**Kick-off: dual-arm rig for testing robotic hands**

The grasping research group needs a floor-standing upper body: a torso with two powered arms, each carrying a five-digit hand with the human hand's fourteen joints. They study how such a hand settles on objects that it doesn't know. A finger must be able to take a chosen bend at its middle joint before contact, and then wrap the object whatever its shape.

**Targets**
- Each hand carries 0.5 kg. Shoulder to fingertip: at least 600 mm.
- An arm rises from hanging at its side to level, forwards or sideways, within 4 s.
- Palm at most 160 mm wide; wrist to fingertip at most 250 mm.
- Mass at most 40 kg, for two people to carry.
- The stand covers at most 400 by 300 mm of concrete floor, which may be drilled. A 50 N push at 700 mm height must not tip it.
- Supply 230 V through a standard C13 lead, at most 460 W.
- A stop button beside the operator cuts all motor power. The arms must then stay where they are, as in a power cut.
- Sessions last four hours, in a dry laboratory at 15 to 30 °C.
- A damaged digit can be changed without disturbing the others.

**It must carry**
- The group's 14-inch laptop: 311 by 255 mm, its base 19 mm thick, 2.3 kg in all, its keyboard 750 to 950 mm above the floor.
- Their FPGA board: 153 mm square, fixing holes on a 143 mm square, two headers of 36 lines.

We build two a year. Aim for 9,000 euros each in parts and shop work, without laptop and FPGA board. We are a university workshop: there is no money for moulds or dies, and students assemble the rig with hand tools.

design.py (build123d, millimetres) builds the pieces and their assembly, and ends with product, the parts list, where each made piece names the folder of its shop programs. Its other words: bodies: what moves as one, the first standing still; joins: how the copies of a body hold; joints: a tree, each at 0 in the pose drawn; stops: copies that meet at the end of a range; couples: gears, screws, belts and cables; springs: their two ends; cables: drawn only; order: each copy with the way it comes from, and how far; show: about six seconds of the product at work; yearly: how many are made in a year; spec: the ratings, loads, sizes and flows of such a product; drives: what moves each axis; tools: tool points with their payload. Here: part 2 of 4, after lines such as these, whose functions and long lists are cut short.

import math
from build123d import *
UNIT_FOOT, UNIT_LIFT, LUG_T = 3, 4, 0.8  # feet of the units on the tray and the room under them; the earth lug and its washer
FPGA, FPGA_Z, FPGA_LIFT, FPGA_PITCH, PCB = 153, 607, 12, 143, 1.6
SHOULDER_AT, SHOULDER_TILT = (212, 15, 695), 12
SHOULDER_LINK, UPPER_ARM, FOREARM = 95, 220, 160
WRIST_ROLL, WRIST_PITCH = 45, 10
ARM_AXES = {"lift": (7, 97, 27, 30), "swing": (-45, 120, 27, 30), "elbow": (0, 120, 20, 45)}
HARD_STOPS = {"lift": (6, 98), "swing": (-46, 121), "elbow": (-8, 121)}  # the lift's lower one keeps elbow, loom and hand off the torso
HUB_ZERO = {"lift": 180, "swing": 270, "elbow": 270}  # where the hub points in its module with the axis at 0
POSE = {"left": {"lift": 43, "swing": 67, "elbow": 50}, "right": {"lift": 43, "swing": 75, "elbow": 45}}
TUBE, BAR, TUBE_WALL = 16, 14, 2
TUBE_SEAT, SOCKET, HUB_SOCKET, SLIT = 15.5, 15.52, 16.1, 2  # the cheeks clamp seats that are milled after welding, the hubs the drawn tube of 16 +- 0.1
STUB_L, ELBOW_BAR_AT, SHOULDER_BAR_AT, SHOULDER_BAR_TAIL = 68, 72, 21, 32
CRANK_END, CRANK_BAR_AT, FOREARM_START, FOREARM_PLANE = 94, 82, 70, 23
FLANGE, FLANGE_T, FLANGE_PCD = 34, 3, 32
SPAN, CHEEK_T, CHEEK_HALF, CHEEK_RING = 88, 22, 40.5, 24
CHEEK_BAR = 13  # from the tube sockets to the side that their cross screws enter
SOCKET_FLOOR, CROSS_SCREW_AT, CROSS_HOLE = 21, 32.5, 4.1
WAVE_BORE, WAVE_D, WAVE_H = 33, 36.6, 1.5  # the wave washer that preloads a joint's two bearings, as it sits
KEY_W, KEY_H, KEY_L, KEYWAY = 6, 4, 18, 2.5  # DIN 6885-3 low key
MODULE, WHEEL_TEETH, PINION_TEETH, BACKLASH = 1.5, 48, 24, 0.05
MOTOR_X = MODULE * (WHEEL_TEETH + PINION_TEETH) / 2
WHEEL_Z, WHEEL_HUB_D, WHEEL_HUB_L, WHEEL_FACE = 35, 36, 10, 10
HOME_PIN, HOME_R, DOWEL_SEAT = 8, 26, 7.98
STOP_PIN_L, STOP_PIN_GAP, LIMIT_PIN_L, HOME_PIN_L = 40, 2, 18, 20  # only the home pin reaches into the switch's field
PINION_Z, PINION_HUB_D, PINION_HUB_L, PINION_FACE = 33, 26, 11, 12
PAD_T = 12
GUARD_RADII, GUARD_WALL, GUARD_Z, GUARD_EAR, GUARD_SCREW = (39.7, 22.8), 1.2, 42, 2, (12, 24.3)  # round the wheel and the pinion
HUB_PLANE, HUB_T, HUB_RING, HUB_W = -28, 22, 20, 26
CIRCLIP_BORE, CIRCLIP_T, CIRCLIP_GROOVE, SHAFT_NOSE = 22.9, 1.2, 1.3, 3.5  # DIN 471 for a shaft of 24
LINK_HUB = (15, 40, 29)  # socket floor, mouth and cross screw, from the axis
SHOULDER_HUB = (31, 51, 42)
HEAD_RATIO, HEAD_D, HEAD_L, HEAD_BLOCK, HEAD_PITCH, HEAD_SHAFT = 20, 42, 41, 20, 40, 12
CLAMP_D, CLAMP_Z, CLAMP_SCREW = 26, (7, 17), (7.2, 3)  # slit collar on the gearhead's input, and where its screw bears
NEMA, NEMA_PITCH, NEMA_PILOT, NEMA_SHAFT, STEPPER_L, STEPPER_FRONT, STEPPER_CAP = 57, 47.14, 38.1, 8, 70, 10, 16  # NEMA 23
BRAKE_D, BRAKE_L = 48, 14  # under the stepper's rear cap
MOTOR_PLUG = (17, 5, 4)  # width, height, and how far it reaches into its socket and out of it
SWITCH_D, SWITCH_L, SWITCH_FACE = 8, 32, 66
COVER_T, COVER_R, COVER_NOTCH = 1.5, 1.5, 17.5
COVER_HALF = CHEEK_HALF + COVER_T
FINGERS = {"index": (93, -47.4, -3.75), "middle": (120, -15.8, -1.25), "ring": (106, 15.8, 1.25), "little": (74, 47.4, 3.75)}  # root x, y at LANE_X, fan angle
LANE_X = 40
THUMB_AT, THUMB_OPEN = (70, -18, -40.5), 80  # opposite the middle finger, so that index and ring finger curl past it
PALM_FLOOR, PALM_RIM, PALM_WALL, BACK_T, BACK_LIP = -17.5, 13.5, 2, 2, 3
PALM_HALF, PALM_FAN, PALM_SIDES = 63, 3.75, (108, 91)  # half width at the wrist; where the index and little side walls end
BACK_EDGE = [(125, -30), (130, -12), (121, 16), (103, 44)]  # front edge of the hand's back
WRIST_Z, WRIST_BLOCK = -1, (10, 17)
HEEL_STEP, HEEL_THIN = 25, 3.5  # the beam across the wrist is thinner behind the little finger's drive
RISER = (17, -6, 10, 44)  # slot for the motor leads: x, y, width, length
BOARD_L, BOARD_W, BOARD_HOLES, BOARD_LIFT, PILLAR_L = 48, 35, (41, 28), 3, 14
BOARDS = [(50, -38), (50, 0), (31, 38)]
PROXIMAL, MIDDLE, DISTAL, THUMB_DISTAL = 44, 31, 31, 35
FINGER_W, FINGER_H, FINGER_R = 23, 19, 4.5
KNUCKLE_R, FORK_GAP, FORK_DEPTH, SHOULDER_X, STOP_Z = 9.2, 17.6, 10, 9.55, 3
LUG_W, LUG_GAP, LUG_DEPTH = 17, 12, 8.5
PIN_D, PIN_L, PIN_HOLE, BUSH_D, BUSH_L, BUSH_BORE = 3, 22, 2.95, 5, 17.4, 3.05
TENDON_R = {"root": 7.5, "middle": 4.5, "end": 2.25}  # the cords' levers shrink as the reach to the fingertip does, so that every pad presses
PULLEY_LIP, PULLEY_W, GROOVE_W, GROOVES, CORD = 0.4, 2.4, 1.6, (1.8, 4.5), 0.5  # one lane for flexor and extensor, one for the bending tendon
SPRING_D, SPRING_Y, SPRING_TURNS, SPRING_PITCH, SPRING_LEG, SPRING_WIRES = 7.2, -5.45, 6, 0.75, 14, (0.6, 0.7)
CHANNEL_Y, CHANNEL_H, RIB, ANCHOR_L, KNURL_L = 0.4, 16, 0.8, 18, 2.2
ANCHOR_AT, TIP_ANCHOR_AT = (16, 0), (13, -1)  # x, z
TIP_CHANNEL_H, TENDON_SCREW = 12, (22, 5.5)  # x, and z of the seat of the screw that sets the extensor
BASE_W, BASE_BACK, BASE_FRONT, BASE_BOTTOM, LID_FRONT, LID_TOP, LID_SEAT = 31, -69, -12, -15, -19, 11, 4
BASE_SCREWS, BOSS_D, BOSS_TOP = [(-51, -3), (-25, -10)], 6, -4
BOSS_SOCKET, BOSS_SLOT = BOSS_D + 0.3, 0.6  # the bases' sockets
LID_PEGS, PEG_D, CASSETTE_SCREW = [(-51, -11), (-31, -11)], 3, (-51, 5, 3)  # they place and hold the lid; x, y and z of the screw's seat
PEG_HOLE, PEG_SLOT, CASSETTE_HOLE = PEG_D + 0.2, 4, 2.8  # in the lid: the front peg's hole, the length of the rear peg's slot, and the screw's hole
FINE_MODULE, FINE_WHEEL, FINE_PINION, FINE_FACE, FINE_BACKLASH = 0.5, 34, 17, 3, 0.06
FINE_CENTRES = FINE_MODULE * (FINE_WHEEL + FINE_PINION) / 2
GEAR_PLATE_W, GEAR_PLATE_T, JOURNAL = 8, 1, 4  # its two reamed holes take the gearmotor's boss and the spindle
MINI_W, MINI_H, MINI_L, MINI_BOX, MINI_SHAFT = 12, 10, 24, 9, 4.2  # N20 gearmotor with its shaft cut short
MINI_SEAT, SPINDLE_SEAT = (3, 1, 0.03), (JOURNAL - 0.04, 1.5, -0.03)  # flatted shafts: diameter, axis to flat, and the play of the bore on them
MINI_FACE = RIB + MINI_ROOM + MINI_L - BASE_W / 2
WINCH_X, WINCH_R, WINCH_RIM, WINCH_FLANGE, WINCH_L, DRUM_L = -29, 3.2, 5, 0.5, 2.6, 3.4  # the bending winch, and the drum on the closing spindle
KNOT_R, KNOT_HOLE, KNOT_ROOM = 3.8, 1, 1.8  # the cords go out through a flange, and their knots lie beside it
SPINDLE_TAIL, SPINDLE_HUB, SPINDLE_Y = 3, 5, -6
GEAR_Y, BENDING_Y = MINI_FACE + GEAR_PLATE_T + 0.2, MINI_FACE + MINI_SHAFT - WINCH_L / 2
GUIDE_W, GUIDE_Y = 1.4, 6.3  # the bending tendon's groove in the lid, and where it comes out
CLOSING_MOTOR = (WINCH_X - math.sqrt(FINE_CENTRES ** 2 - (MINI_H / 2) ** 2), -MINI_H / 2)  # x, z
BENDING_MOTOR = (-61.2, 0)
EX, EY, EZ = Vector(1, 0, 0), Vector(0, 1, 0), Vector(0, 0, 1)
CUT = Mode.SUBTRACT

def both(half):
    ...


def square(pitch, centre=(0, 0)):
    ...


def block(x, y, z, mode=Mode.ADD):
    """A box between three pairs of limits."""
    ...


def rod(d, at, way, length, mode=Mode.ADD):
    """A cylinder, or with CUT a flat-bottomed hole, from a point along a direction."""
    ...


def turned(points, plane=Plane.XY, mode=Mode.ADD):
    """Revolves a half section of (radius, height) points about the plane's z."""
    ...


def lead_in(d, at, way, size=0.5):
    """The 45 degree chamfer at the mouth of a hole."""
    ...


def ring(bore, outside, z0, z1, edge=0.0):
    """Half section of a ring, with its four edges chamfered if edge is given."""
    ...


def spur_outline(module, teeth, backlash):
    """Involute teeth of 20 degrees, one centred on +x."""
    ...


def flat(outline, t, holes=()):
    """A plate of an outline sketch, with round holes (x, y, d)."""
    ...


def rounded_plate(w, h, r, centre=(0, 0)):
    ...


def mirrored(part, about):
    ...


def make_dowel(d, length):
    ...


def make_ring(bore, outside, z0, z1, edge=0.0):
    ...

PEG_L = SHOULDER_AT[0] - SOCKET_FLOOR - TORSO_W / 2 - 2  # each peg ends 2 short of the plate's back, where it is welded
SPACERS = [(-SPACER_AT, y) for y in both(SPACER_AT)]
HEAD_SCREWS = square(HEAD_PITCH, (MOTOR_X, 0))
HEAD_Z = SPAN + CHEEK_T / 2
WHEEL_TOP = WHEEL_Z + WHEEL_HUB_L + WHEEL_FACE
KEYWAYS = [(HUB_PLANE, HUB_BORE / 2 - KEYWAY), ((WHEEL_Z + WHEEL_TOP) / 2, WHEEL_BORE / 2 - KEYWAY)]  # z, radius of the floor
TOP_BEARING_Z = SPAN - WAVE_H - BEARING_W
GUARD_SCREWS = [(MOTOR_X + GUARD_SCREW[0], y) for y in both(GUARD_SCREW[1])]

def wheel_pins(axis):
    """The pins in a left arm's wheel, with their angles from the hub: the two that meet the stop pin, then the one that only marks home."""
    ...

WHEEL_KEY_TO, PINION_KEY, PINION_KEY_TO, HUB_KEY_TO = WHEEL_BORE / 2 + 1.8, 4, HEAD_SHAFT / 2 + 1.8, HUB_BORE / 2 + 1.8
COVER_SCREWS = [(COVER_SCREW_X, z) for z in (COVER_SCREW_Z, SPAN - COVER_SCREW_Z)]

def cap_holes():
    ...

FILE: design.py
# Bought drive: the gearhead's origin is on its mounting face, the stepper's on its front face
def make_gearhead_case():
    with BuildPart() as case:
        extrude(rounded_plate(NEMA, NEMA, 4), HEAD_BLOCK)
        turned([(0, -HEAD_L), (HEAD_D / 2 - 1, -HEAD_L), (HEAD_D / 2 - 0.015, 1 - HEAD_L), (HEAD_D / 2 - 0.015, 0), (0, 0)])
        rod(17, (0, 0, -HEAD_L), EZ, HEAD_L + HEAD_BLOCK, CUT)
        rod(CLAMP_D + 2, (0, 0, CLAMP_Z[0] - 0.1), EZ, HEAD_BLOCK, CUT)
        rod(NEMA_PILOT + 0.05, (0, 0, HEAD_BLOCK), -EZ, 2, CUT)
        rod(7, (0, CLAMP_SCREW[0], sum(CLAMP_Z) / 2), EX, NEMA / 2, CUT)
        for pitch, z, way in ((HEAD_PITCH, 0, EZ), (NEMA_PITCH, HEAD_BLOCK, -EZ)):
            for x, y in square(pitch):
                rod(4, (x, y, z), way, 10, CUT)
    return case.part


def make_gearhead_output():
    tip, shoulder = PINION_Z - HEAD_Z, PINION_Z + PINION_HUB_L + PINION_FACE - HEAD_Z
    with BuildPart() as output:
        turned([(0, tip), (HEAD_SHAFT / 2 - 0.5, tip), (HEAD_SHAFT / 2 - 0.01, tip + 0.5), (HEAD_SHAFT / 2 - 0.01, shoulder), (8.47, shoulder), (8.47, -20), (0, -20)])
        block((-HEAD_SHAFT / 2 - 1.5, 0), both(PINION_KEY / 2 - 0.01), (tip + 1, shoulder - 2))
    return output.part


def make_gearhead_input():
    with BuildPart() as sun:
        (low, top), (y, seat), r = CLAMP_Z, CLAMP_SCREW, CLAMP_D / 2
        turned([(0, -19.5), (8.47, -19.5), (8.47, low), (r, low), (r, top), (NEMA_SHAFT / 2, top), (NEMA_SHAFT / 2, -1), (0, -1)])
        block(both(0.5), (0, r), (low - 6, top), CUT)
        for d, x, way in ((3, 0, -EX), (3.4, 0, EX), (6, seat, EX)):
            rod(d, (x, y, (low + top) / 2), way, r, CUT)
    return sun.part


def stepper_outline():
    with BuildSketch() as outline:
        Rectangle(NEMA, NEMA)
        chamfer(outline.vertices(), 11)
        with Locations(*square(NEMA_PITCH)):
            Circle(4.2, mode=CUT)
    return outline.sketch


def make_stepper_front():
    with BuildPart() as cap:
        add(flat(rounded_plate(NEMA, NEMA, 4), 5, [(x, y, 5) for x, y in square(NEMA_PITCH)]))
        extrude(stepper_outline(), STEPPER_FRONT)
        rod(NEMA_PILOT, (0, 0, 0), -EZ, 1.6)
        rod(NEMA_SHAFT + 0.06, (0, 0, -1.6), EZ, STEPPER_FRONT + 1.6, CUT)
    return cap.part


def make_stepper_stator():
    """With its rear end shield."""
    end = STEPPER_L - STEPPER_CAP
    with BuildPart() as stator:
        extrude(stepper_outline().moved(Pos(0, 0, STEPPER_FRONT)), end - STEPPER_FRONT)
        rod(36, (0, 0, 0), EZ, end - 6, CUT)
        rod(NEMA_SHAFT + 0.06, (0, 0, 0), EZ, end, CUT)
    return stator.part


def make_stepper_brake():
    """Its springs clamp a disc on the rotor's shaft until the coil is fed; the disc is left out"""
    return make_ring(NEMA_SHAFT + 0.06, BRAKE_D, STEPPER_L - STEPPER_CAP, STEPPER_L - STEPPER_CAP + BRAKE_L)


def make_stepper_rear():
    """The cap over the brake, with the heads of its four screws, and the lead's socket toward +y."""
    start = STEPPER_L - STEPPER_CAP
    with BuildPart() as cap:
        with BuildSketch(Plane.XY.offset(start)) as outline:
            Rectangle(NEMA, NEMA)
            chamfer(outline.vertices(), 15)
            fillet(outline.vertices(), 10)
        extrude(amount=STEPPER_CAP)
        chamfer(cap.edges().group_by(Axis.Z)[-1], 1)
        rod(BRAKE_D + 0.2, (0, 0, start), EZ, BRAKE_L, CUT)
        block(both(MOTOR_PLUG[0] / 2), (NEMA / 2 - MOTOR_PLUG[2], NEMA / 2), [STEPPER_L - STEPPER_CAP / 2 + z for z in both(MOTOR_PLUG[1] / 2)], CUT)
        rod(12, (0, 0, STEPPER_L), -EZ, 1, CUT)
        for x, y in square(34):
            turned(ring(4.6, 5.6, STEPPER_L - 1, STEPPER_L), Plane((x, y, 0)), CUT)
            rod(2, (x, y, STEPPER_L), -EZ, 1, CUT)
    return cap.part


def make_motor_plug():
    w, h, out = MOTOR_PLUG
    with BuildPart() as plug:
        block(both(w / 2 + 0.02), both(h / 2 + 0.02), both(out))
    return plug.part


def make_stepper_rotor():
    with BuildPart() as rotor:
        rod(NEMA_SHAFT, (0, 0, -20), EZ, STEPPER_L + 17)
        rod(35.6, (0, 0, STEPPER_FRONT + 0.1), EZ, STEPPER_L - STEPPER_CAP - STEPPER_FRONT - 6.2)
    return rotor.part


def make_home_switch():
    with BuildPart() as switch:
        rod(SWITCH_D, (0, 0, 0), EZ, SWITCH_L)
    return switch.part


# ---------------------------------------------------------------- links
SOCKET_HOLE = CROSS_SCREW_AT - SOCKET_FLOOR
STRUT_L, UPPER_TUBE_L = SHOULDER_LINK - SOCKET_FLOOR - SHOULDER_HUB[0], UPPER_ARM - SOCKET_FLOOR - LINK_HUB[0]
SEAT_L = CHEEK_HALF - SOCKET_FLOOR + 0.5
# Tubes along z: length, whether the end at z = 0 has a seat for a cheek, and the cross holes (z, direction)
TUBES = {
    "Shoulder peg": (PEG_L, True, [(SOCKET_HOLE, EX)]),
    "Shoulder strut": (STRUT_L, True, [(SOCKET_HOLE, EX), (STRUT_L - SHOULDER_HUB[2] + SHOULDER_HUB[0], EY)]),
    "Stub tube": (STUB_L, True, [(SOCKET_HOLE, EX)]),
    "Upper arm tube": (UPPER_TUBE_L, True, [(SOCKET_HOLE, EX), (UPPER_TUBE_L - LINK_HUB[2] + LINK_HUB[0], EX)]),
    "Crank tube": (CRANK_END - LINK_HUB[0], False, [(LINK_HUB[2] - LINK_HUB[0], EX)]),
}
# Crossbars along z: the axis of a tube that they are coped to lies along x, at z = 0 and, if they have two, at their length
BARS = {"Shoulder bar": (SPAN + SHOULDER_BAR_TAIL, False), "Elbow bar": (SPAN, True), "Crank bar": (FOREARM_PLANE - HUB_PLANE, True)}
FOREARM_L = FOREARM - FOREARM_START - FLANGE_T / math.cos(math.radians(WRIST_PITCH))
FLANGE_SCREWS = square(FLANGE_PCD / math.sqrt(2))


def make_tube(name):
    length, seated, holes = TUBES[name]
    with BuildPart() as tube:
        turned(ring(TUBE - 2 * TUBE_WALL, TUBE, 0, length))
        if seated:
            turned(ring(TUBE_SEAT, TUBE + 1, 0, SEAT_L), mode=CUT)
        for z, way in holes:
            rod(CROSS_HOLE, EZ * z - way * TUBE / 2, way, TUBE, CUT)
    return tube.part


def make_bar(name):
    length, twice = BARS[name]
    with BuildPart() as bar:
        turned(ring(BAR - 2 * TUBE_WALL, BAR, 0, length))
        for z in (0, length)[:1 + twice]:
            rod(TUBE, (-BAR, 0, z), EX, 2 * BAR, CUT)
    return bar.part


def make_forearm_tube():
    with BuildPart() as tube:
        turned(ring(TUBE - 2 * TUBE_WALL, TUBE, 0, FOREARM_L + TUBE))
        split(bisect_by=Plane(Pos(0, 0, FOREARM_L) * Rot(0, WRIST_PITCH, 0)), keep=Keep.BOTTOM)
    return tube.part


def make_wrist_flange():
    return flat(rounded_plate(FLANGE, FLANGE, 5), FLANGE_T, [(0, 0, TUBE - 2 * TUBE_WALL)] + [(x, y, 4.5) for x, y in FLANGE_SCREWS])


# ---------------------------------------------------------------- digits
def across(x):
    return Plane.YZ.offset(x)


def add_lugs():
    """The two lugs at a segment's root, which carry the bush; their chamfers lead them into the fork."""
    r, half = KNUCKLE_R, LUG_W / 2
    turned([(0, -half), (r - 0.5, -half), (r, 0.5 - half), (r, half - 0.5), (r - 0.5, half), (0, half)], Plane.XZ)
    block((0, SHOULDER_X), both(half), both(r))
    rod(BUSH_D, (0, half, 0), -EY, LUG_W, CUT)
    lead_in(BUSH_D, (0, half, 0), -EY, 0.4)
    block((-r, LUG_DEPTH), both(LUG_GAP / 2), both(FINGER_H / 2), CUT)


def forked_beam(start, pin, stop=True):
    """A beam that ends in a fork round the pin. The square corner on its back stops the next segment when that is straight."""
    with BuildPart() as beam:
        with BuildSketch(across(start)):
            RectangleRounded(FINGER_W, FINGER_H, FINGER_R)
        extrude(amount=pin + FINGER_H / 2 - start)
        with BuildSketch(Plane.XZ):
            with Locations((pin, 0)):
                Circle(KNUCKLE_R)
                Rectangle(pin - start, 2 * FINGER_H, align=(Align.MAX, Align.CENTER))
                Circle(PIN_HOLE / 2, mode=CUT)
            if stop:
                with Locations((pin, STOP_Z)):
                    Rectangle(FINGER_H / 2, FINGER_H, align=Align.MIN)
        extrude(amount=FINGER_W, both=True, mode=Mode.INTERSECT)
        block((pin - FORK_DEPTH, pin + FINGER_H), both(FORK_GAP / 2), both(FINGER_H), CUT)
        lead_in(PIN_HOLE, (pin, FINGER_W / 2, 0), -EY, 0.4)
    return beam.part


def cut_channel(x, to=LUG_GAP / 2, high=CHANNEL_H):
    """The way for the tendons, and beside it the ledge that the springs' legs press on."""
    block(x, (CHANNEL_Y, to), both(high / 2), CUT)
    block(x, (-LUG_GAP / 2, CHANNEL_Y), (-high / 2, SPRING_D / 2), CUT)


def add_seats(radii):
    """Seats that hold the spring and the pulleys (their radii lane by lane, 0 for none) in line for the bush. The rib keeps the spring's leg under its ledge."""
    wall, seat = sum(GROOVES) / 2, (BUSH_D / 2 + 1.5, SHOULDER_X + 0.5)
    block((SPRING_D / 2 + 0.3, LUG_DEPTH), (-LUG_GAP / 2, CHANNEL_Y), (-3, 2.4))
    block((BUSH_D / 2 + 0.4, SPRING_LEG + 1), (CHANNEL_Y - RIB, CHANNEL_Y), (-1, SPRING_D / 2))
    if any(radii):
        block(seat, (CHANNEL_Y, wall + RIB), (-1.5, 0.7))  # flanks a pulley that has no neighbour
    for r, lane in zip(radii, ((CHANNEL_Y, wall), (wall, LUG_GAP / 2))):
        if r:
            block(seat, lane, both(3))
            rod(2 * (r + PULLEY_LIP) + 0.5, (0, lane[0], 0), EY, lane[1] - lane[0], CUT)


# The pulleys at each segment's root, lane by lane. The bending tendon slides over the bare bush at a digit's root, and a tip's cords lie in a groove of its bush
PULLEYS = {"Tendon pulley": TENDON_R["root"], "Small pulley": TENDON_R["middle"], None: 0}
BARE_R = (BUSH_D + CORD) / 2
SEGMENT_PULLEYS = {"Proximal segment": ("Tendon pulley", None), "Middle segment": ("Small pulley", "Tendon pulley"), "Fingertip": (None, None), "Thumb tip": (None, "Tendon pulley")}


def make_segment(name, length, anchor=None):
    with BuildPart() as segment:
        add_lugs()
        add(forked_beam(SHOULDER_X, length))
        cut_channel((0, length))
        add_seats([PULLEYS[pulley] for pulley in SEGMENT_PULLEYS[name]])
        if anchor:
            rod(PIN_HOLE, (anchor[0], -FINGER_W / 2, anchor[1]), EY, FINGER_W, CUT)
            lead_in(PIN_HOLE, (anchor[0], FINGER_W / 2, anchor[1]), -EY, 0.4)
    return segment.part


def make_proximal_segment():
    return make_segment("Proximal segment", PROXIMAL)


def make_middle_segment():
    return make_segment("Middle segment", MIDDLE, ANCHOR_AT)


def make_tip(name, length):
    with BuildPart() as tip:
        add_lugs()
        for x, w, h, r in ((SHOULDER_X, 22, 19, 4.5), (SHOULDER_X + 4, 19.5, 18.4, 5.5), (SHOULDER_X + 9, 18.5, 17.8, 6.5), (length - 7, 17.5, 16.5, 7), (length - 3, 15, 13.8, 6.4), (length - 0.9, 11, 9.8, 4.7), (length, 6, 5, 2.4)):
            with BuildSketch(across(x)):
                RectangleRounded(w, h, r)
        loft()
        cut_channel((0, TIP_ANCHOR_AT[0] + 4), high=TIP_CHANNEL_H)
        add_seats([PULLEYS[pulley] for pulley in SEGMENT_PULLEYS[name]])
        rod(PIN_HOLE, (TIP_ANCHOR_AT[0], -FINGER_W / 2, TIP_ANCHOR_AT[1]), EY, FINGER_W, CUT)
        x, seat = TENDON_SCREW
        rod(5.6, (x, 0, seat), EZ, FINGER_H, CUT)
        rod(1.75, (x, 0, seat), -EZ, 7.5, CUT)
        block((TIP_ANCHOR_AT[0], x - 2.1), (CHANNEL_Y, GROOVES[0]), (2, seat + 1.5), CUT)  # the extensor's way to the screw
    return tip.part


def make_fingertip():
    return make_tip("Fingertip", DISTAL)


def make_thumb_tip():
    return make_tip("Thumb tip", THUMB_DISTAL)


DRUM_Y = (GROOVES[0] - DRUM_L / 2, GROOVES[0] + DRUM_L / 2)
FINE_MESH = math.degrees(math.atan2(-CLOSING_MOTOR[1], CLOSING_MOTOR[0] - WINCH_X))  # from the spindle to the closing motor
GEAR_ROOM = FINE_MODULE * (FINE_WHEEL / 2 + 1) + 0.5


def on_y(x, y, z=0, turn=0):
    """The place of a piece whose z lies along a digit's pins."""
    return Plane((x, y, z), x_dir=EX, z_dir=EY).location * Rot(0, 0, turn)


def gear_plate_outline(grow=0.0):
    with BuildSketch() as outline:
        with Locations((FINE_CENTRES / 2, 0)):
            SlotCenterToCenter(FINE_CENTRES, GEAR_PLATE_W + 2 * grow)
    return outline.sketch


def mounting_holes(d, z):
    """Where a cassette is fixed to the palm: a round hole at the rear boss, and at the front boss a slot that points to it."""
    rear, front = (Vector(at) for at in BASE_SCREWS)
    with BuildSketch(Plane.XY.offset(z)) as holes:
        with Locations(rear):
            Circle(d / 2)
        SlotCenterPoint(front, front + (rear - front).normalized() * BOSS_SLOT / 2, d)
    return holes.sketch


def cut_drive_bay():
    """Pockets for two gearmotors, their winches and the spur pair; base and lid part through the spindle."""
    side, back = BASE_W / 2, RIB - BASE_W / 2
    for x, z in (CLOSING_MOTOR, BENDING_MOTOR):
        wide, high = (x - MINI_W / 2 - 0.1, x + MINI_W / 2 + 0.1), (z - MINI_H / 2, z + MINI_H / 2)
        block(wide, (back, MINI_FACE - 5.9), high, CUT)
        block((wide[0] + 1, wide[1] - 1), (MINI_FACE - 5.9, MINI_FACE - 3.1), high, CUT)  # two ribs key into the gearbox
        block(wide, (MINI_FACE - 3.1, MINI_FACE + 0.1), high, CUT)
        block((x - 5, x + 4), (back, back + 6), (z, LID_TOP), CUT)  # way for the leads
    rod(2 * WINCH_RIM + 0.6, (BENDING_MOTOR[0], MINI_FACE, 0), EY, side, CUT)  # close round the winch, so that a slack cord stays on it
    rod(2 * GEAR_ROOM, (WINCH_X, GEAR_Y - 0.2, 0), EY, side, CUT)
    block((WINCH_X - WINCH_RIM - 1, LID_FRONT), (DRUM_Y[0] - 0.2, DRUM_Y[1] + 0.2), both(CHANNEL_H / 2), CUT)
    block([WINCH_X + x for x in both(WINCH_RIM + 1)], (DRUM_Y[0] - KNOT_ROOM - 0.2, DRUM_Y[1] + KNOT_ROOM + 0.2), both(WINCH_RIM + 1), CUT)  # room for the knots
    rod(SPINDLE_TAIL + 0.2, (WINCH_X, GROOVES[0], 0), -EY, GROOVES[0] - SPINDLE_Y + 0.3, CUT)
    rod(JOURNAL + 0.3, (WINCH_X, GROOVES[0], 0), EY, GEAR_Y, CUT)
    extrude(mounting_holes(3.2, BASE_BOTTOM), LID_TOP - BASE_BOTTOM, dir=EZ, mode=CUT)


def make_base(stop):
    with BuildPart() as base:
        block((BASE_BACK, BASE_FRONT), both(BASE_W / 2), (BASE_BOTTOM, 0))
        add(forked_beam(LID_FRONT, 0, stop))
        cut_drive_bay()
        cut_channel((LID_FRONT, 0), 8)
        block((CLOSING_MOTOR[0] - MINI_W / 2 - 0.1, WINCH_X + GEAR_PLATE_W / 2 + 0.3), (MINI_FACE - 0.1, BASE_W / 2), (-MINI_H - 0.3, 0), CUT)  # for the gear plate and the pinion
        for x, y in LID_PEGS:
            turned([(0, 0), (PEG_D / 2, 0), (PEG_D / 2, 2), (PEG_D / 2 - 0.5, 2.5), (0, 2.5)], Plane((x, y, 0)))
        rod(1.75, (*CASSETTE_SCREW[:2], 0), -EZ, 8, CUT)
        extrude(mounting_holes(BOSS_SOCKET, BASE_BOTTOM), BOSS_TOP - BASE_BOTTOM + 0.3, dir=EZ, mode=CUT)
        chamfer([edge for mouth in base.faces().sort_by(Axis.Z)[0].inner_wires() for edge in mouth.edges()], 0.5)
    return base.part


def make_finger_base():
    return make_base(True)


def make_thumb_base():
    return make_base(False)


def make_digit_lid():
    start, end = Vector(BENDING_MOTOR[0], BENDING_Y), Vector(LID_FRONT, GUIDE_Y)
    with BuildPart() as lid:
        block((BASE_BACK, LID_FRONT - 0.2), both(BASE_W / 2), (0, LID_TOP))
        cut_drive_bay()
        block((WINCH_X, LID_FRONT), (GEAR_Y - 0.2, BASE_W / 2), (0, GEAR_ROOM), CUT)
        extrude(on_y(WINCH_X, MINI_FACE - 0.1, 0, FINE_MESH) * gear_plate_outline(0.3), GEAR_PLATE_T + 0.2, dir=EY, mode=CUT)
        with BuildSketch():  # the bending tendon's groove, walled off from the gears
            SlotCenterPoint((start + end) / 2, end, GUIDE_W)
        extrude(amount=WINCH_R + 1, mode=CUT)
        extrude(mounting_holes(6, LID_SEAT), LID_TOP, dir=EZ, mode=CUT)
        with BuildSketch():  # the peg beside the spindle places the lid; the rear one only keeps it from turning
            rear, front = LID_PEGS
            with Locations(front):
                Circle(PEG_HOLE / 2)
            with Locations(rear):
                SlotOverall(PEG_SLOT, PEG_HOLE)
        extrude(amount=3, mode=CUT)
        rod(CASSETTE_HOLE, CASSETTE_SCREW, -EZ, LID_TOP, CUT)
        rod(4.8, CASSETTE_SCREW, EZ, LID_TOP, CUT)
    return lid.part


def make_gear_plate():
    """It holds the spur pair's centres, whatever the printed pockets do."""
    return flat(gear_plate_outline(), GEAR_PLATE_T, [(x, 0, JOURNAL) for x in (0, FINE_CENTRES)])


def make_knuckle_bush():
    with BuildPart() as bush:
        turned(ring(BUSH_BORE, BUSH_D + 0.04, -BUSH_L / 2, BUSH_L / 2, 0.2))
    return bush.part


def make_end_bush():
    """Its groove is the end joint's pulley."""
    with BuildPart() as bush:
        add(make_knuckle_bush())
        turned(ring(2 * TENDON_R["end"] - CORD, 2 * BUSH_D, GROOVES[0] - GROOVE_W / 2, GROOVES[0] + GROOVE_W / 2), mode=CUT)
    return bush.part


def drum_section(rim, root, length, flange):
    """The outside of a pulley or winch, from z = 0."""
    return [(rim, 0), (rim, flange), (root, flange), (root, length - flange), (rim, length - flange), (rim, length)]


def make_pulley(name):
    bore, r = BUSH_D / 2 + 0.05, PULLEYS[name]
    with BuildPart() as pulley:
        turned([(bore, 0), *drum_section(r + PULLEY_LIP, r - CORD / 2, PULLEY_W, (PULLEY_W - GROOVE_W) / 2), (bore, PULLEY_W)])
    return pulley.part


def cut_flatted_bore(seat, length):
    """The bore for a shaft whose flat faces -x."""
    d, flat_at = seat[0] + seat[2], seat[1] + seat[2] / 2
    with BuildSketch() as bore:
        Circle(d / 2)
        with Locations((-flat_at, 0)):
            Rectangle(d, d, align=(Align.MAX, Align.CENTER), mode=CUT)
    extrude(bore.sketch, length, mode=CUT)


def winch_section(length):
    return drum_section(WINCH_RIM, WINCH_R - CORD / 2, length, WINCH_FLANGE)


def make_winch():
    """Bonded on flush with the shaft's end, which leaves room for the knot between it and the gearbox."""
    with BuildPart() as winch:
        turned([(0, 0), *winch_section(WINCH_L), (0, WINCH_L)])
        cut_flatted_bore(MINI_SEAT, WINCH_L)
        rod(KNOT_HOLE, (KNOT_R, 0, 0), EZ, WINCH_L, CUT)
    return winch.part


def make_winch_spindle():
    """The closing winch in one piece with its journals; a knot lies round the hub on each side of the drum, and the wheel sits on its flatted end."""
    tail, hub, r, end, (low, high) = SPINDLE_TAIL / 2, SPINDLE_HUB / 2, SPINDLE_SEAT[0] / 2, GEAR_Y + FINE_FACE, DRUM_Y
    with BuildPart() as spindle:
        turned([(0, SPINDLE_Y), (tail, SPINDLE_Y), (tail, low - KNOT_ROOM), (hub, low - KNOT_ROOM), (hub, low), *[(a, low + z) for a, z in winch_section(DRUM_L)],
                (hub, high), (hub, high + KNOT_ROOM), (r, high + KNOT_ROOM), (r, end - 0.3), (r - 0.3, end), (0, end)])
        block((-r, -SPINDLE_SEAT[1]), both(r), (GEAR_Y, end), CUT)
        rod(KNOT_HOLE, (KNOT_R, 0, low), EZ, DRUM_L, CUT)
    return spindle.part


def make_fine_gear(teeth, seat):
    with BuildPart() as gear:
        extrude(spur_outline(FINE_MODULE, teeth, FINE_BACKLASH), FINE_FACE)
        cut_flatted_bore(seat, FINE_FACE)
    return gear.part


def make_finger_wheel():
    return make_fine_gear(FINE_WHEEL, SPINDLE_SEAT)


def make_finger_pinion():
    return make_fine_gear(FINE_PINION, MINI_SEAT)


def make_finger_pin():
    """Knurled at its upper end, which goes in last."""
    return make_dowel(PIN_D, PIN_L)


def make_anchor_pin():
    """The tendons end on it; knurled like the joints' pins."""
    return make_dowel(PIN_D, ANCHOR_L)


def make_spring(wire):
    r, length = (SPRING_D - wire) / 2, SPRING_TURNS * SPRING_PITCH
    with BuildPart() as spring:
        turned(ring(SPRING_D - 2 * wire - 0.04, SPRING_D + 0.04, -wire / 2 - 0.02, length + wire / 2 + 0.02), Plane((0, 0, 0), z_dir=EY))
        rod(wire, (0, 0, r), -EX, SPRING_LEG)
        rod(wire, (0, length, r), EX, SPRING_LEG)
    return spring.part


def make_root_spring():
    return make_spring(SPRING_WIRES[0])


def make_knuckle_spring():
    return make_spring(SPRING_WIRES[1])

def make_gearmotor_case():
    """Front face at z = 0; the gearbox is open between its plates."""
    with BuildPart() as case:
        with BuildSketch(Plane.XY.offset(-MINI_L)):
            Circle(MINI_W / 2)
            Rectangle(MINI_W, MINI_H, mode=Mode.INTERSECT)
        extrude(amount=MINI_L - MINI_BOX)
        block(both(MINI_W / 2), both(MINI_H / 2), (-MINI_BOX, 0))
        for side in (-1, 1):
            block((side * MINI_W / 2, side * (MINI_W / 2 - 1.1)), both(MINI_H / 2), (-6, -3), CUT)
            block((side * 4, side * 4.3), both(0.75), (-MINI_L - 1.6, -MINI_L))  # solder tabs
        rod(5, (0, 0, -MINI_L), -EZ, 1.2)
        rod(JOURNAL - 0.02, (0, 0, 0), EZ, 0.7)
        rod(MINI_SEAT[0] + 0.06, (0, 0, -3), EZ, 4, CUT)
    return case.part


def make_gearmotor_shaft():
    with BuildPart() as shaft:
        r = MINI_SEAT[0] / 2
        turned([(0, -3), (r, -3), (r, MINI_SHAFT - 0.3), (r - 0.3, MINI_SHAFT), (0, MINI_SHAFT)])
        block((-r, -MINI_SEAT[1]), both(r), (GEAR_Y - MINI_FACE, MINI_SHAFT), CUT)
    return shaft.part


# ---------------------------------------------------------------- palm
def finger_frame(name, side=1):
    x, y, fan = FINGERS[name]
    return Pos(x, side * (y + (x - LANE_X) * math.tan(math.radians(fan))), 0) * Rot(0, 0, side * fan)


def thumb_frame(side=1):
    return Pos(THUMB_AT[0], side * THUMB_AT[1], THUMB_AT[2]) * Rot(180, 0, 0)


def palm_edge(x, inset=0.0):
    return PALM_HALF + x * math.tan(math.radians(PALM_FAN)) - inset


def back_screws(side):
    return [(x, side * y) for x, y in ((PALM_SIDES[0] - 5, -palm_edge(PALM_SIDES[0] - 5, 2.6)), (PALM_SIDES[1] - 5, palm_edge(PALM_SIDES[1] - 5, 2.6)), (5, -palm_edge(5, 5)), (5, 21))]


def pillars(side):
    return [(x + u, side * y + v) for x, y in BOARDS for u in both(BOARD_HOLES[0] / 2) for v in both(BOARD_HOLES[1] / 2)]


def make_palm(side):
    """A tray for the four finger drives, with the thumb's pocket under it. Left and right are mirror images but for the bosses, as both hands take the same drives."""
    outline = lambda points: Polygon(*[(x, side * y) for x, y in points][::side], align=None)
    with BuildPart() as palm:
        with BuildSketch(Plane.XY.offset(PALM_FLOOR)):
            steps = [(finger_frame(name) * Pos(BASE_FRONT, y, 0)).position for name in FINGERS for y in both(BASE_W / 2)]
            outline([(0, palm_edge(0)), (0, -palm_edge(0)), (steps[0].X, -palm_edge(steps[0].X))] + [(p.X, p.Y) for p in steps[1:-1]] + [(steps[-1].X, palm_edge(steps[-1].X))])
        extrude(amount=BASE_BOTTOM - PALM_FLOOR, dir=EZ)
        with BuildSketch(Plane.XY.offset(PALM_FLOOR)):
            a, b = PALM_SIDES
            outline([(0, palm_edge(0)), (0, -palm_edge(0)), (a, -palm_edge(a)), (a, -palm_edge(a, PALM_WALL)), (PALM_WALL, -palm_edge(PALM_WALL, PALM_WALL)),
                     (PALM_WALL, palm_edge(PALM_WALL, PALM_WALL)), (b, palm_edge(b, PALM_WALL)), (b, palm_edge(b))])
            with Locations(*back_screws(side)):
                Circle(2.5)
            for x, y in back_screws(side)[2:]:
                with Locations((x / 2, y)):
                    Rectangle(x, 5)
        extrude(amount=PALM_RIM - PALM_FLOOR, dir=EZ)
        fillet(palm.edges().filter_by(Axis.Z).group_by(Axis.X)[0], 2)
        block((0, WRIST_BLOCK[0]), both(WRIST_BLOCK[1]), (PALM_FLOOR, PALM_RIM + BACK_T))
        for x, y in ((WRIST_BLOCK[0], HEEL_STEP), (HEEL_THIN, PALM_HALF - 1)):
            block((1, x), (side * (1 - PALM_HALF), side * y), (PALM_FLOOR, PALM_RIM))
        x, y, z = thumb_frame(side).position
        block((0, x + BASE_FRONT), (y - BASE_W / 2 - 2.3, y + BASE_W / 2 + 2.3), (z - LID_TOP, PALM_FLOOR))
        block((0, x), (y - BASE_W / 2 - 0.3, y + BASE_W / 2 + 0.3), (z - LID_TOP, z - BASE_BOTTOM), CUT)
        for frame in [finger_frame(name, side) for name in FINGERS] + [thumb_frame(side)]:
            for x, y in BASE_SCREWS:
                seat, r = Plane(frame * Pos(x, y, BASE_BOTTOM)), BOSS_D / 2
                turned([(0, 0), (r, 0), (r, BOSS_TOP - BASE_BOTTOM - 0.5), (r - 0.5, BOSS_TOP - BASE_BOTTOM), (1.15, BOSS_TOP - BASE_BOTTOM), (1.15, 1), (0, 1)], seat)
        for x, y in back_screws(side):
            rod(1.75, (x, y, PALM_RIM), -EZ, 9, CUT)
        rod(TUBE - 2 * TUBE_WALL, (0, 0, WRIST_Z), EX, WRIST_BLOCK[0], CUT)
        for y, z in FLANGE_SCREWS:
            rod(5, (0, y, WRIST_Z + z), EX, WRIST_BLOCK[0] - 1.5, CUT)
    return palm.part


def make_left_palm():
    return make_palm(1)


def make_right_palm():
    return make_palm(-1)


def make_left_hand_back():
    a, b = PALM_SIDES
    front = [(a, -palm_edge(a)), *BACK_EDGE, (b, palm_edge(b))]
    with BuildPart() as back:
        with BuildSketch(Plane.XY.offset(PALM_RIM)) as outline:
            with BuildLine():
                Spline(*front)
                Polyline(front[-1], (0, palm_edge(0)), (0, -palm_edge(0)), front[0])
            make_face()
            fillet(outline.vertices().group_by(Axis.X)[0], 2)
            with Locations((0, 0)):
                Rectangle(2 * WRIST_BLOCK[0] + 0.5, 2 * WRIST_BLOCK[1] + 0.5, mode=CUT)
            with Locations(RISER[:2]):
                SlotOverall(RISER[3], RISER[2], rotation=90, mode=CUT)
        extrude(amount=BACK_T, dir=EZ)
        with BuildSketch(Plane.XY.offset(PALM_RIM)):  # a lip closes the gap over the knuckles
            add(outline.sketch_local)
            add(outline.sketch_local.moved(Pos(-BACK_T, 0)), mode=CUT)
            with Locations((a, 0)):
                Rectangle(a / 2, 2 * PALM_HALF - 4, mode=Mode.INTERSECT)
        extrude(amount=BACK_LIP, dir=-EZ)
        for x, y in pillars(1):
            rod(7, (x, y, PALM_RIM + BACK_T), EZ, BOARD_LIFT)
            rod(3.5, (x, y, PALM_RIM), EZ, BACK_T + BOARD_LIFT, CUT)
        for x, y in back_screws(1):
            rod(2.5, (x, y, PALM_RIM), EZ, BACK_T, CUT)
    return back.part


def make_right_hand_back():
    return mirrored(make_left_hand_back(), Plane.XZ)


def make_hand_board():
    return flat(rounded_plate(BOARD_L, BOARD_W, 1), PCB, [(u, v, 2.7) for u in both(BOARD_HOLES[0] / 2) for v in both(BOARD_HOLES[1] / 2)])


# ---------------------------------------------------------------- places, joints and order of assembly
# All screws and set screws of the arms and the frame go in with medium thread lock.
places, bodies = {}, {"torso": []}
joins, joints, stops, couples, drives, springs, tools, order = [], [], [], [], [], [], [], []
WORLD, SIDES = Location(), {"left": 1, "right": -1}


def point(frame, *at):
    return [round(v, 4) for v in (frame * Pos(*at)).position]


def heading(frame, way):
    return [round(v, 6) for v in (frame * Pos(way)).position - frame.position]


def facing(at, way, x_dir=None):
    """The place of a piece whose z points that way."""
    return Plane(at, x_dir=x_dir, z_dir=way).location


class Job:
    """The steps that build one group, in its own frame and on one body."""

    def __init__(self, name, frame, body):
        self.name, self.frame, self.body, self.steps = name, frame, body, []

    def fit(self, way, travel, *parts):
        """One step. Each part is (piece, place) or (piece, place, body); gives the copies' names."""
        names = []
        for piece, at, *body in parts:
            places.setdefault(piece, []).append(self.frame * at)
            names.append(f"{piece}-{len(places[piece])}")
            bodies.setdefault(body[0] if body else self.body, []).append(names[-1])
        self.step(names, way, travel)
        return names if len(names) > 1 else names[0]

    def detour(self, *moves):
        """The last step's way in has several moves, given from its place outward."""
        self.steps[-1] = {"put": self.steps[-1]["put"], "path": [heading(self.frame, move) for move in moves]}

    def start(self, *parts):
        return self.fit(None, 0, *parts)

    def screws(self, piece, way, travel, spots):
        """Screws whose heads bear at the spots and face that way."""
        return self.fit(way, travel, *[(piece, facing(at, way)) for at in spots])

    def take(self, other, way=None, travel=0):
        """Puts in a group that was built aside."""
        order.append({"group": other.name, "steps": other.steps})
        self.step(["@" + other.name], way, travel)

    def step(self, names, way, travel):
        self.steps.append({"put": names} | ({"from": heading(self.frame, way), "travel": travel} if way else {}))

    def aside(self, name, body=None, at=WORLD):
        return Job(f"{self.name} {name}", self.frame * at, body or self.body)


def hinge(name, on, moves, frame, way, span=None, **more):
    joints.append({"name": name, "type": "hinge", "on": on, "moves": moves, "at": point(frame, 0, 0, 0), "axis": heading(frame, way)} | ({"range": list(span)} if span else {}) | more)


def build_module(name, axis, side, frame, fixed, moving, lead):
    """One arm joint, without its hub. lead: the quarter turns of the stepper's lead."""
    angle = side * (HUB_ZERO[axis] - POSE[name][axis])
    joint, turn = f"{name} {axis}", Rot(0, 0, angle)
    pinion_turn = Pos(MOTOR_X, 0, 0) * Rot(0, 0, 180 + 180 / PINION_TEETH - angle * WHEEL_TEETH / PINION_TEETH)
    pinion_body, rotor_body = joint + " pinion", joint + " rotor"
    job = Job(joint + " module", frame, fixed)

    drive = job.aside("drive")
    outer = drive.start(("Outer cheek", Pos(0, 0, SPAN) * Rot(180, 0, 0)))
    stop_pin = drive.fit(-EZ, 30, ("Stop pin", Pos(HOME_R, 0, WHEEL_TOP + STOP_PIN_GAP)))
    drive.fit(EZ, 45, ("Home switch", Pos(-HOME_R, 0, SWITCH_FACE)))
    drive.fit(-EZ, 20, ("Switch nut", Pos(-HOME_R, 0, SPAN - CHEEK_T / 2 - 4) * Rot(0, 0, 30)))
    head = Pos(MOTOR_X, 0, HEAD_Z)
    _, output, sun = drive.fit(EZ, 80, ("Gearhead case", head), ("Gearhead output", Pos(0, 0, HEAD_Z) * pinion_turn, pinion_body), ("Gearhead input", head, rotor_body))
    drive.screws("Screw M4x20", -EZ, 60, [(x, y, HEAD_Z - PAD_T) for x, y in HEAD_SCREWS])
    pinion = drive.fit(-EZ, 35, ("Joint pinion", Pos(0, 0, PINION_Z) * pinion_turn, pinion_body))
    drive.fit(Vector(heading(pinion_turn, -EX)), 10, ("Set screw", pinion_turn * facing((-HEAD_SHAFT / 2 - 6.5, 0, PINION_Z + PINION_HUB_L / 2), -EX), pinion_body))
    motor = Pos(MOTOR_X, 0, HEAD_Z + HEAD_BLOCK) * Rot(0, 0, 90 * lead)
    _, stator, _, rear, rotor = drive.fit(EZ, 30, *[("Stepper " + part, motor) for part in ("front", "stator", "brake", "rear")], ("Stepper rotor", motor, rotor_body))
    drive.screws("Screw M4x12", EZ, 80, [(x, y, HEAD_Z + HEAD_BLOCK + 5) for x, y in square(NEMA_PITCH, (MOTOR_X, 0))])
    socket = motor * facing((0, NEMA / 2, STEPPER_L - STEPPER_CAP / 2), EY, EX)
    joins.append([drive.fit(Vector(heading(socket, EZ)), 10, ("Motor plug", socket)), rear, "press"])  # keyed and latched
    drive.fit(EX, 40, ("Screw M3x8", head * facing((CLAMP_SCREW[1], CLAMP_SCREW[0], sum(CLAMP_Z) / 2), EX), rotor_body))

    wheel_set = job.aside("wheel", moving, turn)
    wheel = wheel_set.start(("Joint wheel", Pos(0, 0, WHEEL_Z)))
    pins = wheel_set.fit(EZ, 22, *[(piece, Rot(0, 0, side * at) * Pos(HOME_R, 0, WHEEL_TOP - WHEEL_FACE)) for piece, at in wheel_pins(axis)])

    shaft_set = job.aside("shaft", moving)
    shaft = shaft_set.start(("Hollow shaft", turn))
    _, low_ring = shaft_set.fit(-EZ, 55, ("Bearing outer ring", WORLD, fixed), ("Bearing inner ring", WORLD))

    job.start(("Inner cheek", WORLD))
    job.take(shaft_set, EZ, 60)
    key = lambda z, floor: job.fit(Vector(heading(turn, -EX)), 6, ("Key", turn * Pos(-floor, 0, z), moving))
    key(*KEYWAYS[1])
    job.fit(EZ, 10, *[("Spacer", Pos(x, y, CHEEK_T / 2)) for x, y in SPACERS])
    job.fit(EZ, 85, ("Gear guard", WORLD))
    job.take(wheel_set, EZ, 65)
    job.fit(EZ, 45, ("Sleeve", Pos(0, 0, WHEEL_TOP), moving))
    _, top_ring = job.fit(EZ, 20, ("Bearing outer ring", Pos(0, 0, TOP_BEARING_Z)), ("Bearing inner ring", Pos(0, 0, TOP_BEARING_Z), moving))
    job.fit(EZ, 10, ("Wave washer", Pos(0, 0, SPAN - WAVE_H)))
    job.take(drive, EZ, 65)
    job.screws("Screw M5x90", -EZ, 110, [(x, y, 0) for x, y in SPACERS])
    job.screws("Screw M3x8", -EZ, 110, [(x, y, HEAD_Z - PAD_T - GUARD_EAR) for x, y in GUARD_SCREWS])
    key(*KEYWAYS[0])

    joins.extend([a, b, "press"] for a, b in ((top_ring, shaft), (low_ring, shaft), (stop_pin, outer), *[(pin, wheel) for pin in pins]))
    joins.append([sun, rotor, "clamp"])  # the gearhead's clamping hub
    low, high, torque, speed = ARM_AXES[axis]
    hinge(joint, fixed, moving, frame, -side * EZ, (low - POSE[name][axis], high - POSE[name][axis]))
    stops.extend({"joint": joint, "at": at - POSE[name][axis], "between": [pin, stop_pin]} for at, pin in zip(HARD_STOPS[axis], pins))
    hinge(pinion_body, fixed, pinion_body, frame * Pos(MOTOR_X, 0, HEAD_Z - HEAD_L), -side * EZ)
    hinge(rotor_body, fixed, rotor_body, frame * motor, -side * EZ)
    couples.append({"follows": pinion_body, "drive": joint, "ratio": -WHEEL_TEETH / PINION_TEETH, "between": [pinion, wheel]})
    couples.append({"follows": rotor_body, "drive": pinion_body, "ratio": HEAD_RATIO, "between": [sun, output], "unit": True})
    drives.append({"joint": joint, "by": [stator, rotor], "rated": torque, "peak": 38, "speed": speed, "brake": True})
    job.shaft, job.motor, job.hub = shaft, frame * motor, frame * turn * Pos(0, 0, HUB_PLANE)
    return job


def fit_cover(job, kind, side):
    """side: the module's y, from which its tubes come."""
    job.fit(-EX, 90, (f"{'Left' if side > 0 else 'Right'} {kind} cover", WORLD))
    for s in (-1, 1):
        job.screws("Cover screw", s * EY, 12, [(x, s * COVER_HALF, z) for x, z in COVER_SCREWS])


def tie_loom(job, piece, tube, at, along, toward):
    joins.append([job.fit(None, 0, (piece, facing(at, along, toward))), tube, "tie"])
    job.steps[-1]["in_place"] = "tied"


def cross_screws(job, side):
    """They draw the cheeks' slits shut on a yoke's two tubes, and pin them."""
    job.screws("Screw M4x30", EX, 35, [(CHEEK_BAR, side * CROSS_SCREW_AT, z) for z in (0, SPAN)])


def tube_in_cheek(piece, side, z):
    return piece, facing((0, side * SOCKET_FLOOR, z), side * EY, EX)


def fit_hub(job, piece, at, sizes):
    """Slides a hub over the end of its tube; the screw goes through the tube and draws the slit shut."""
    job.fit(Vector(heading(at, -EX)), 35, (piece, at))
    job.fit(Vector(heading(at, EY)), 30, ("Screw M4x25", at * facing((sizes[2], HUB_W / 2, 0), EY)))


def plug(job, piece, tube, at, way):
    joins.append([job.fit(way, 10, (piece, facing(at, way))), tube, "press"])


def hang(parent, link, module):
    """Slides a link's hub onto a module's shaft, secures it with a circlip, and sets the screw on the key."""
    at, shaft = parent.frame.inverse() * module.hub, module.shaft
    parent.take(link, Vector(heading(at, -EZ)), 35)
    joins.append([parent.fit(Vector(heading(at, -EZ)), 10, ("Circlip", at * Pos(0, 0, -(HUB_T + CIRCLIP_GROOVE + CIRCLIP_T) / 2), link.body)), shaft, "snap"])
    parent.fit(Vector(heading(at, -EX)), 10, ("Set screw", at * facing((-KEYWAYS[0][1] - KEY_H - 5, 0, 0), -EX), link.body))


def build_digit(name, frame, palm, thumb):
    """A drive cassette with its segments. The flexor and extensor close and open all joints, each until it meets the work; the second winch bends the second joint ahead of the rest."""
    pieces = ("Proximal segment", "Thumb tip") if thumb else ("Proximal segment", "Middle segment", "Fingertip")
    knuckles = ("root", "end") if thumb else ("root", "middle", "end")
    names, radii = [f"{name} {joint}" for joint in knuckles], [TENDON_R[joint] for joint in knuckles]
    spans = ((-THUMB_OPEN, 90 - THUMB_OPEN), (0, 90)) if thumb else ((0, 90), (0, 90), (0, 80))
    pins, carriers = (0, PROXIMAL, PROXIMAL + MIDDLE), [palm] + names
    job, outer, segments = Job(name, frame, palm), None, {}

    def pin_on(carrier, fork, group, x):
        carrier.take(group, EX, 30)
        joins.append([carrier.fit(EY, 26, ("Finger pin", on_y(x, -PIN_L / 2))), fork, "press"])

    for k in reversed(range(len(pieces))):
        link = job.aside(pieces[k].lower(), names[k], Pos(pins[k], 0, 0))
        segments[k] = link.start((pieces[k], WORLD))
        if k:
            x, z = TIP_ANCHOR_AT if outer is None else ANCHOR_AT
            joins.append([link.fit(EY, 24, ("Anchor pin", on_y(x, -ANCHOR_L / 2, z))), segments[k], "press"])
        if outer is None:
            link.screws("Tendon screw", EZ, 12, [(TENDON_SCREW[0], 0, TENDON_SCREW[1])])
        spring = link.fit(-EX, 28, (("Thumb spring" if thumb else "Root spring") if k == 0 else "Knuckle spring", Pos(0, SPRING_Y, 0)))
        for pulley, y in zip(SEGMENT_PULLEYS[pieces[k]], GROOVES):
            if pulley:
                link.fit(-EX, 20, (pulley, on_y(0, y - PULLEY_W / 2)))
        joins.append([link.fit(EY, 22, ("Knuckle bush" if outer else "End bush", on_y(0, 0))), segments[k], "press"])
        if outer:
            pin_on(link, segments[k], outer, pins[k + 1] - pins[k])
        leg = (SPRING_D - SPRING_WIRES[k > 0]) / 2
        springs.append({"copy": spring, "from": [carriers[k], point(link.frame, -SPRING_LEG, SPRING_Y, leg)], "to": [names[k], point(link.frame, SPRING_LEG, SPRING_Y + SPRING_TURNS * SPRING_PITCH, leg)]})
        outer = link

    base = job.start(("Thumb base" if thumb else "Finger base", WORLD))
    winch, motors = name + " winch", []
    for role, (x, z), piece, y, turn in (("closing", CLOSING_MOTOR, "Finger pinion", GEAR_Y, FINE_MESH + 180 + 180 / FINE_PINION), ("bending", BENDING_MOTOR, "Winch", BENDING_Y - WINCH_L / 2, 0)):
        motor, output = job.aside(role + " drive"), f"{name} {role} motor"
        case, shaft = motor.start(("Gearmotor case", on_y(x, MINI_FACE, z)), ("Gearmotor shaft", on_y(x, MINI_FACE, z, turn), output))
        if role == "closing":
            motor.fit(EY, 8, ("Gear plate", on_y(WINCH_X, MINI_FACE, 0, FINE_MESH)))
            spindle = motor.fit(-EY, 35, ("Winch spindle", on_y(WINCH_X, 0, 0, FINE_MESH), winch))
            wheel = motor.fit(EY, 8, ("Finger wheel", on_y(WINCH_X, GEAR_Y, 0, FINE_MESH), winch))
            joins.append([wheel, spindle, "press"])
        driven = motor.fit(EY, 8, (piece, on_y(x, y, z, turn), output))
        joins.append([driven, shaft, "glue"])  # anaerobic retaining compound
        job.take(motor, EZ, 25)
        hinge(output, palm, output, frame * Pos(x, MINI_FACE, z), EY)
        motors.append((output, [case, shaft], driven))
    job.fit(EZ, 15, ("Digit lid", WORLD))
    job.screws("Cassette screw", EZ, 20, [CASSETTE_SCREW])
    pin_on(job, base, outer, 0)

    opened = name.split()[0] + " thumb root"  # the thumb is parked under the palm, and swings out before the other joints close
    for k, joint in enumerate(names):
        hinge(joint, carriers[k], joint, frame * Pos(pins[k], 0, 0), EY, spans[k], **({} if joint == opened else {"after": {opened: -THUMB_OPEN}}))
    hinge(winch, palm, winch, frame * Pos(WINCH_X, 0, 0), EY)
    # The closing winch fixes only the sum of angle x TENDON_R over the digit's joints, and the work and the springs share it out: no joint has a fixed ratio to another.
    # The bending winch takes up the second joint's cord and pays out the root's. Each winch is listed with the joint that gives the largest term
    couples.append({"follows": winch, "drive": names[0], "ratio": radii[0] / WINCH_R, "cable": True})
    couples.append({"follows": motors[0][0], "drive": winch, "ratio": -FINE_WHEEL / FINE_PINION, "between": [motors[0][2], wheel]})
    couples.append({"follows": motors[1][0], "drive": names[1], "ratio": -TENDON_R["root"] / WINCH_R, "cable": True})
    # 0.1 N m at 45 rpm gives the flexor 53 N after 15 % of losses, and the bending tendon 31 N; at the boards' current limit they pull 72 and 42 N
    drives.append({"joint": names[0], "by": motors[0][1], "rated": 0.4, "peak": 0.54, "speed": 57, "with": names[1]})
    drives.append({"joint": names[1], "by": motors[1][1], "rated": 0.2, "peak": 0.32, "speed": 60, "with": names[0]})
    job.carriers, job.pins, job.radii = carriers, pins[:len(names)], radii
    return job


def build_hand(name, side, frame, body):
    job, title = Job(name + " hand", frame, body), name.capitalize()
    palm = job.start((title + " palm", WORLD))
    inserts = job.fit(-EX, 10, *[("Wrist insert", facing((0, y, WRIST_Z + z), -EX)) for y, z in FLANGE_SCREWS])
    joins.extend([insert, palm, "press"] for insert in inserts)  # knurled, and set with heat
    job.digits = {}
    for digit, at in [(finger, finger_frame(finger, side)) for finger in FINGERS] + [("thumb", thumb_frame(side))]:
        job.digits[digit] = build_digit(f"{name} {digit}", frame * at, body, digit == "thumb")
        up = Vector(heading(at, EZ))
        job.take(job.digits[digit], up, 35)
        job.screws("Lid screw", up, 30, [point(at, x, y, LID_SEAT) for x, y in BASE_SCREWS])
    cover, top = job.aside("back"), PALM_RIM + BACK_T
    back = cover.start((title + " hand back", WORLD))
    joins.extend([insert, back, "press"] for insert in cover.screws("Board insert", EZ, 8, [(x, y, top + BOARD_LIFT) for x, y in pillars(side)]))  # knurled, and set with heat
    job.take(cover, EZ, 15)
    job.screws("Back screw", EZ, 15, [(x, y, top) for x, y in back_screws(side)])
    job.fit(EZ, 10, *[("Hand board", Pos(x, side * y, top + BOARD_LIFT)) for x, y in BOARDS])
    job.fit(EZ, 10, *[("Board pillar", Pos(x, y, top + BOARD_LIFT + PCB)) for x, y in pillars(side)])
    tools.append({"on": palm, "at": point(frame, 110, 0, -35), "payload_kg": 0.5})
    return job


def build_forearm(name, side, frame, body):
    """A crank of tubes, TIG welded in a jig, with its hub and the hand."""
    crank = Job(body, frame, body)
    root = crank.start(("Crank tube", facing((LINK_HUB[0], 0, 0), EX, EY)))
    bar = crank.fit(EZ, 20, ("Crank bar", facing((CRANK_BAR_AT, 0, 0), EZ, EX)))
    rolled = Pos(0, 0, FOREARM_PLANE - HUB_PLANE) * Rot(side * (90 - WRIST_ROLL), 0, 0)
    tube = crank.fit(EZ, 20, ("Forearm tube", rolled * facing((FOREARM_START, 0, 0), EX, -EZ)))
    wrist = rolled * Pos(FOREARM, 0, 0) * Rot(0, WRIST_PITCH, 0)
    flange = crank.fit(EX, 10, ("Wrist flange", wrist * facing((0, 0, 0), -EX, EY)))
    joins.extend([a, b, "weld"] for a, b in ((root, bar), (bar, tube), (tube, flange)))
    plug(crank, "Tube plug", root, (CRANK_END, 0, 0), EX)
    plug(crank, "Tube plug", tube, (FOREARM_START, 0, FOREARM_PLANE - HUB_PLANE), -EX)
    crank.hand, end = build_hand(name, side, frame * wrist * Pos(0, 0, -WRIST_Z), body), crank.aside("wrist", at=wrist)
    end.take(crank.hand, EX, 20)
    for out in (-EY, EY):  # the screws come in beside the slanting tube
        end.screws("Screw M4x10", -EX, 0, [(-FLANGE_T, y, z) for y, z in FLANGE_SCREWS if y * out.Y > 0])
        end.detour(-14 * EX, 90 * out)
    crank.steps += end.steps
    fit_hub(crank, "Link hub", WORLD, LINK_HUB)
    tie_loom(crank, "Bar tie", bar, (CRANK_BAR_AT, 0, 20), EZ, -side * EY)
    return crank


def build_arm(torso, name, side):
    """side: 1 for the robot's left arm, toward +x."""
    pose, shoulder, upper, fore = POSE[name], name + " shoulder", name + " upper arm", name + " forearm"
    frame = Pos(side * SHOULDER_AT[0], *SHOULDER_AT[1:]) * Rot(SHOULDER_TILT, 0, 0) * facing((0, 0, 0), EY, EZ)
    lift = build_module(name, "lift", side, frame, "torso", shoulder, 1 - side)
    swing = build_module(name, "swing", side, lift.hub * facing((SHOULDER_LINK, 0, 0), -side * EY, EZ), shoulder, upper, 0)
    elbow = build_module(name, "elbow", side, swing.hub * facing((UPPER_ARM, 0, 0), EZ, side * EY), upper, fore, 1 + side)

    crank = build_forearm(name, side, elbow.hub, fore)

    yoke = elbow.aside("yoke")  # TIG welded in a jig; both seats are then milled in one set-up
    tube = yoke.start(tube_in_cheek("Upper arm tube", side, 0))
    bar = yoke.fit(EZ, 20, ("Elbow bar", facing((0, side * ELBOW_BAR_AT, 0), EZ, EY)))
    stub = yoke.fit(EZ, 20, tube_in_cheek("Stub tube", side, SPAN))
    joins.extend([bar, other, "weld"] for other in (tube, stub))
    plug(yoke, "Tube plug", stub, (0, side * (SOCKET_FLOOR + STUB_L), SPAN), side * EY)
    elbow.take(yoke, side * EY, 30)
    cross_screws(elbow, side)
    fit_hub(elbow, "Link hub", elbow.frame.inverse() * swing.hub, LINK_HUB)
    fit_cover(elbow, "elbow", side)
    tie_loom(elbow, "Tube tie", tube, (0, side * 125, 0), EY, EX)
    tie_loom(elbow, "Bar tie", bar, (0, side * ELBOW_BAR_AT, 60), EZ, EX)
    hang(elbow, crank, elbow)

    yoke, hub_at = swing.aside("yoke"), swing.frame.inverse() * lift.hub
    fork = yoke.aside("bar")  # TIG welded
    stub = fork.start(tube_in_cheek("Stub tube", side, SPAN))
    bar = fork.fit(-EZ, 20, ("Shoulder bar", facing((0, side * (SHOULDER_LINK - SHOULDER_BAR_AT), SPAN), -EZ, EY)))
    joins.append([bar, stub, "weld"])
    plug(fork, "Tube plug", stub, (0, side * (SOCKET_FLOOR + STUB_L), SPAN), side * EY)
    plug(fork, "Bar plug", bar, (0, side * (SHOULDER_LINK - SHOULDER_BAR_AT), -SHOULDER_BAR_TAIL), -EZ)
    yoke.start(tube_in_cheek("Shoulder strut", side, 0))
    fit_hub(yoke, "Shoulder hub", hub_at, SHOULDER_HUB)
    yoke.take(fork, EZ, 55)
    yoke.fit(-EX, 10, ("Short set screw", hub_at * facing((SHOULDER_BAR_AT, 0, -BAR / 2 - 4), -EZ)))
    swing.take(yoke, side * EY, 30)
    cross_screws(swing, side)
    fit_cover(swing, "joint", side)
    tie_loom(swing, "Bar tie", bar, (0, side * (SHOULDER_LINK - SHOULDER_BAR_AT), 60), EZ, -EX)
    hang(swing, elbow, swing)

    fit_cover(lift, "joint", -side)
    torso.take(lift, side * EX, 30)
    site = Job(name, frame, "torso")
    site.screws("Screw M4x30", EX, 100, [(CHEEK_BAR, -side * CROSS_SCREW_AT, z) for z in (0, SPAN)])
    site.fit(-EZ, 50, ("Shoulder cap", Pos(0, 0, -CHEEK_T / 2 - COVER_T)))
    site.screws("Cover screw", -EZ, 12, [(x, y, -CHEEK_T / 2 - COVER_T) for x, y, _ in cap_holes()[1:]])
    hang(site, swing, lift)
    torso.steps += site.steps
    lift.swing, lift.elbow, lift.hand = swing, elbow, crank.hand
    return lift


def earth_stud(job, outside, t):
    """A screw through a sheet of thickness t. outside: its place on the outer face, z inward and x along the lug."""
    inward = Vector(heading(outside, EZ))
    job.fit(-inward, 12, ("Earth stud", outside * Rot(180, 0, 0)))
    for k, piece in enumerate(("Earth lock washer", "Earth lug", "Earth nut")):
        job.fit(inward, 12, (piece, outside * Pos(0, 0, t + k * LUG_T)))
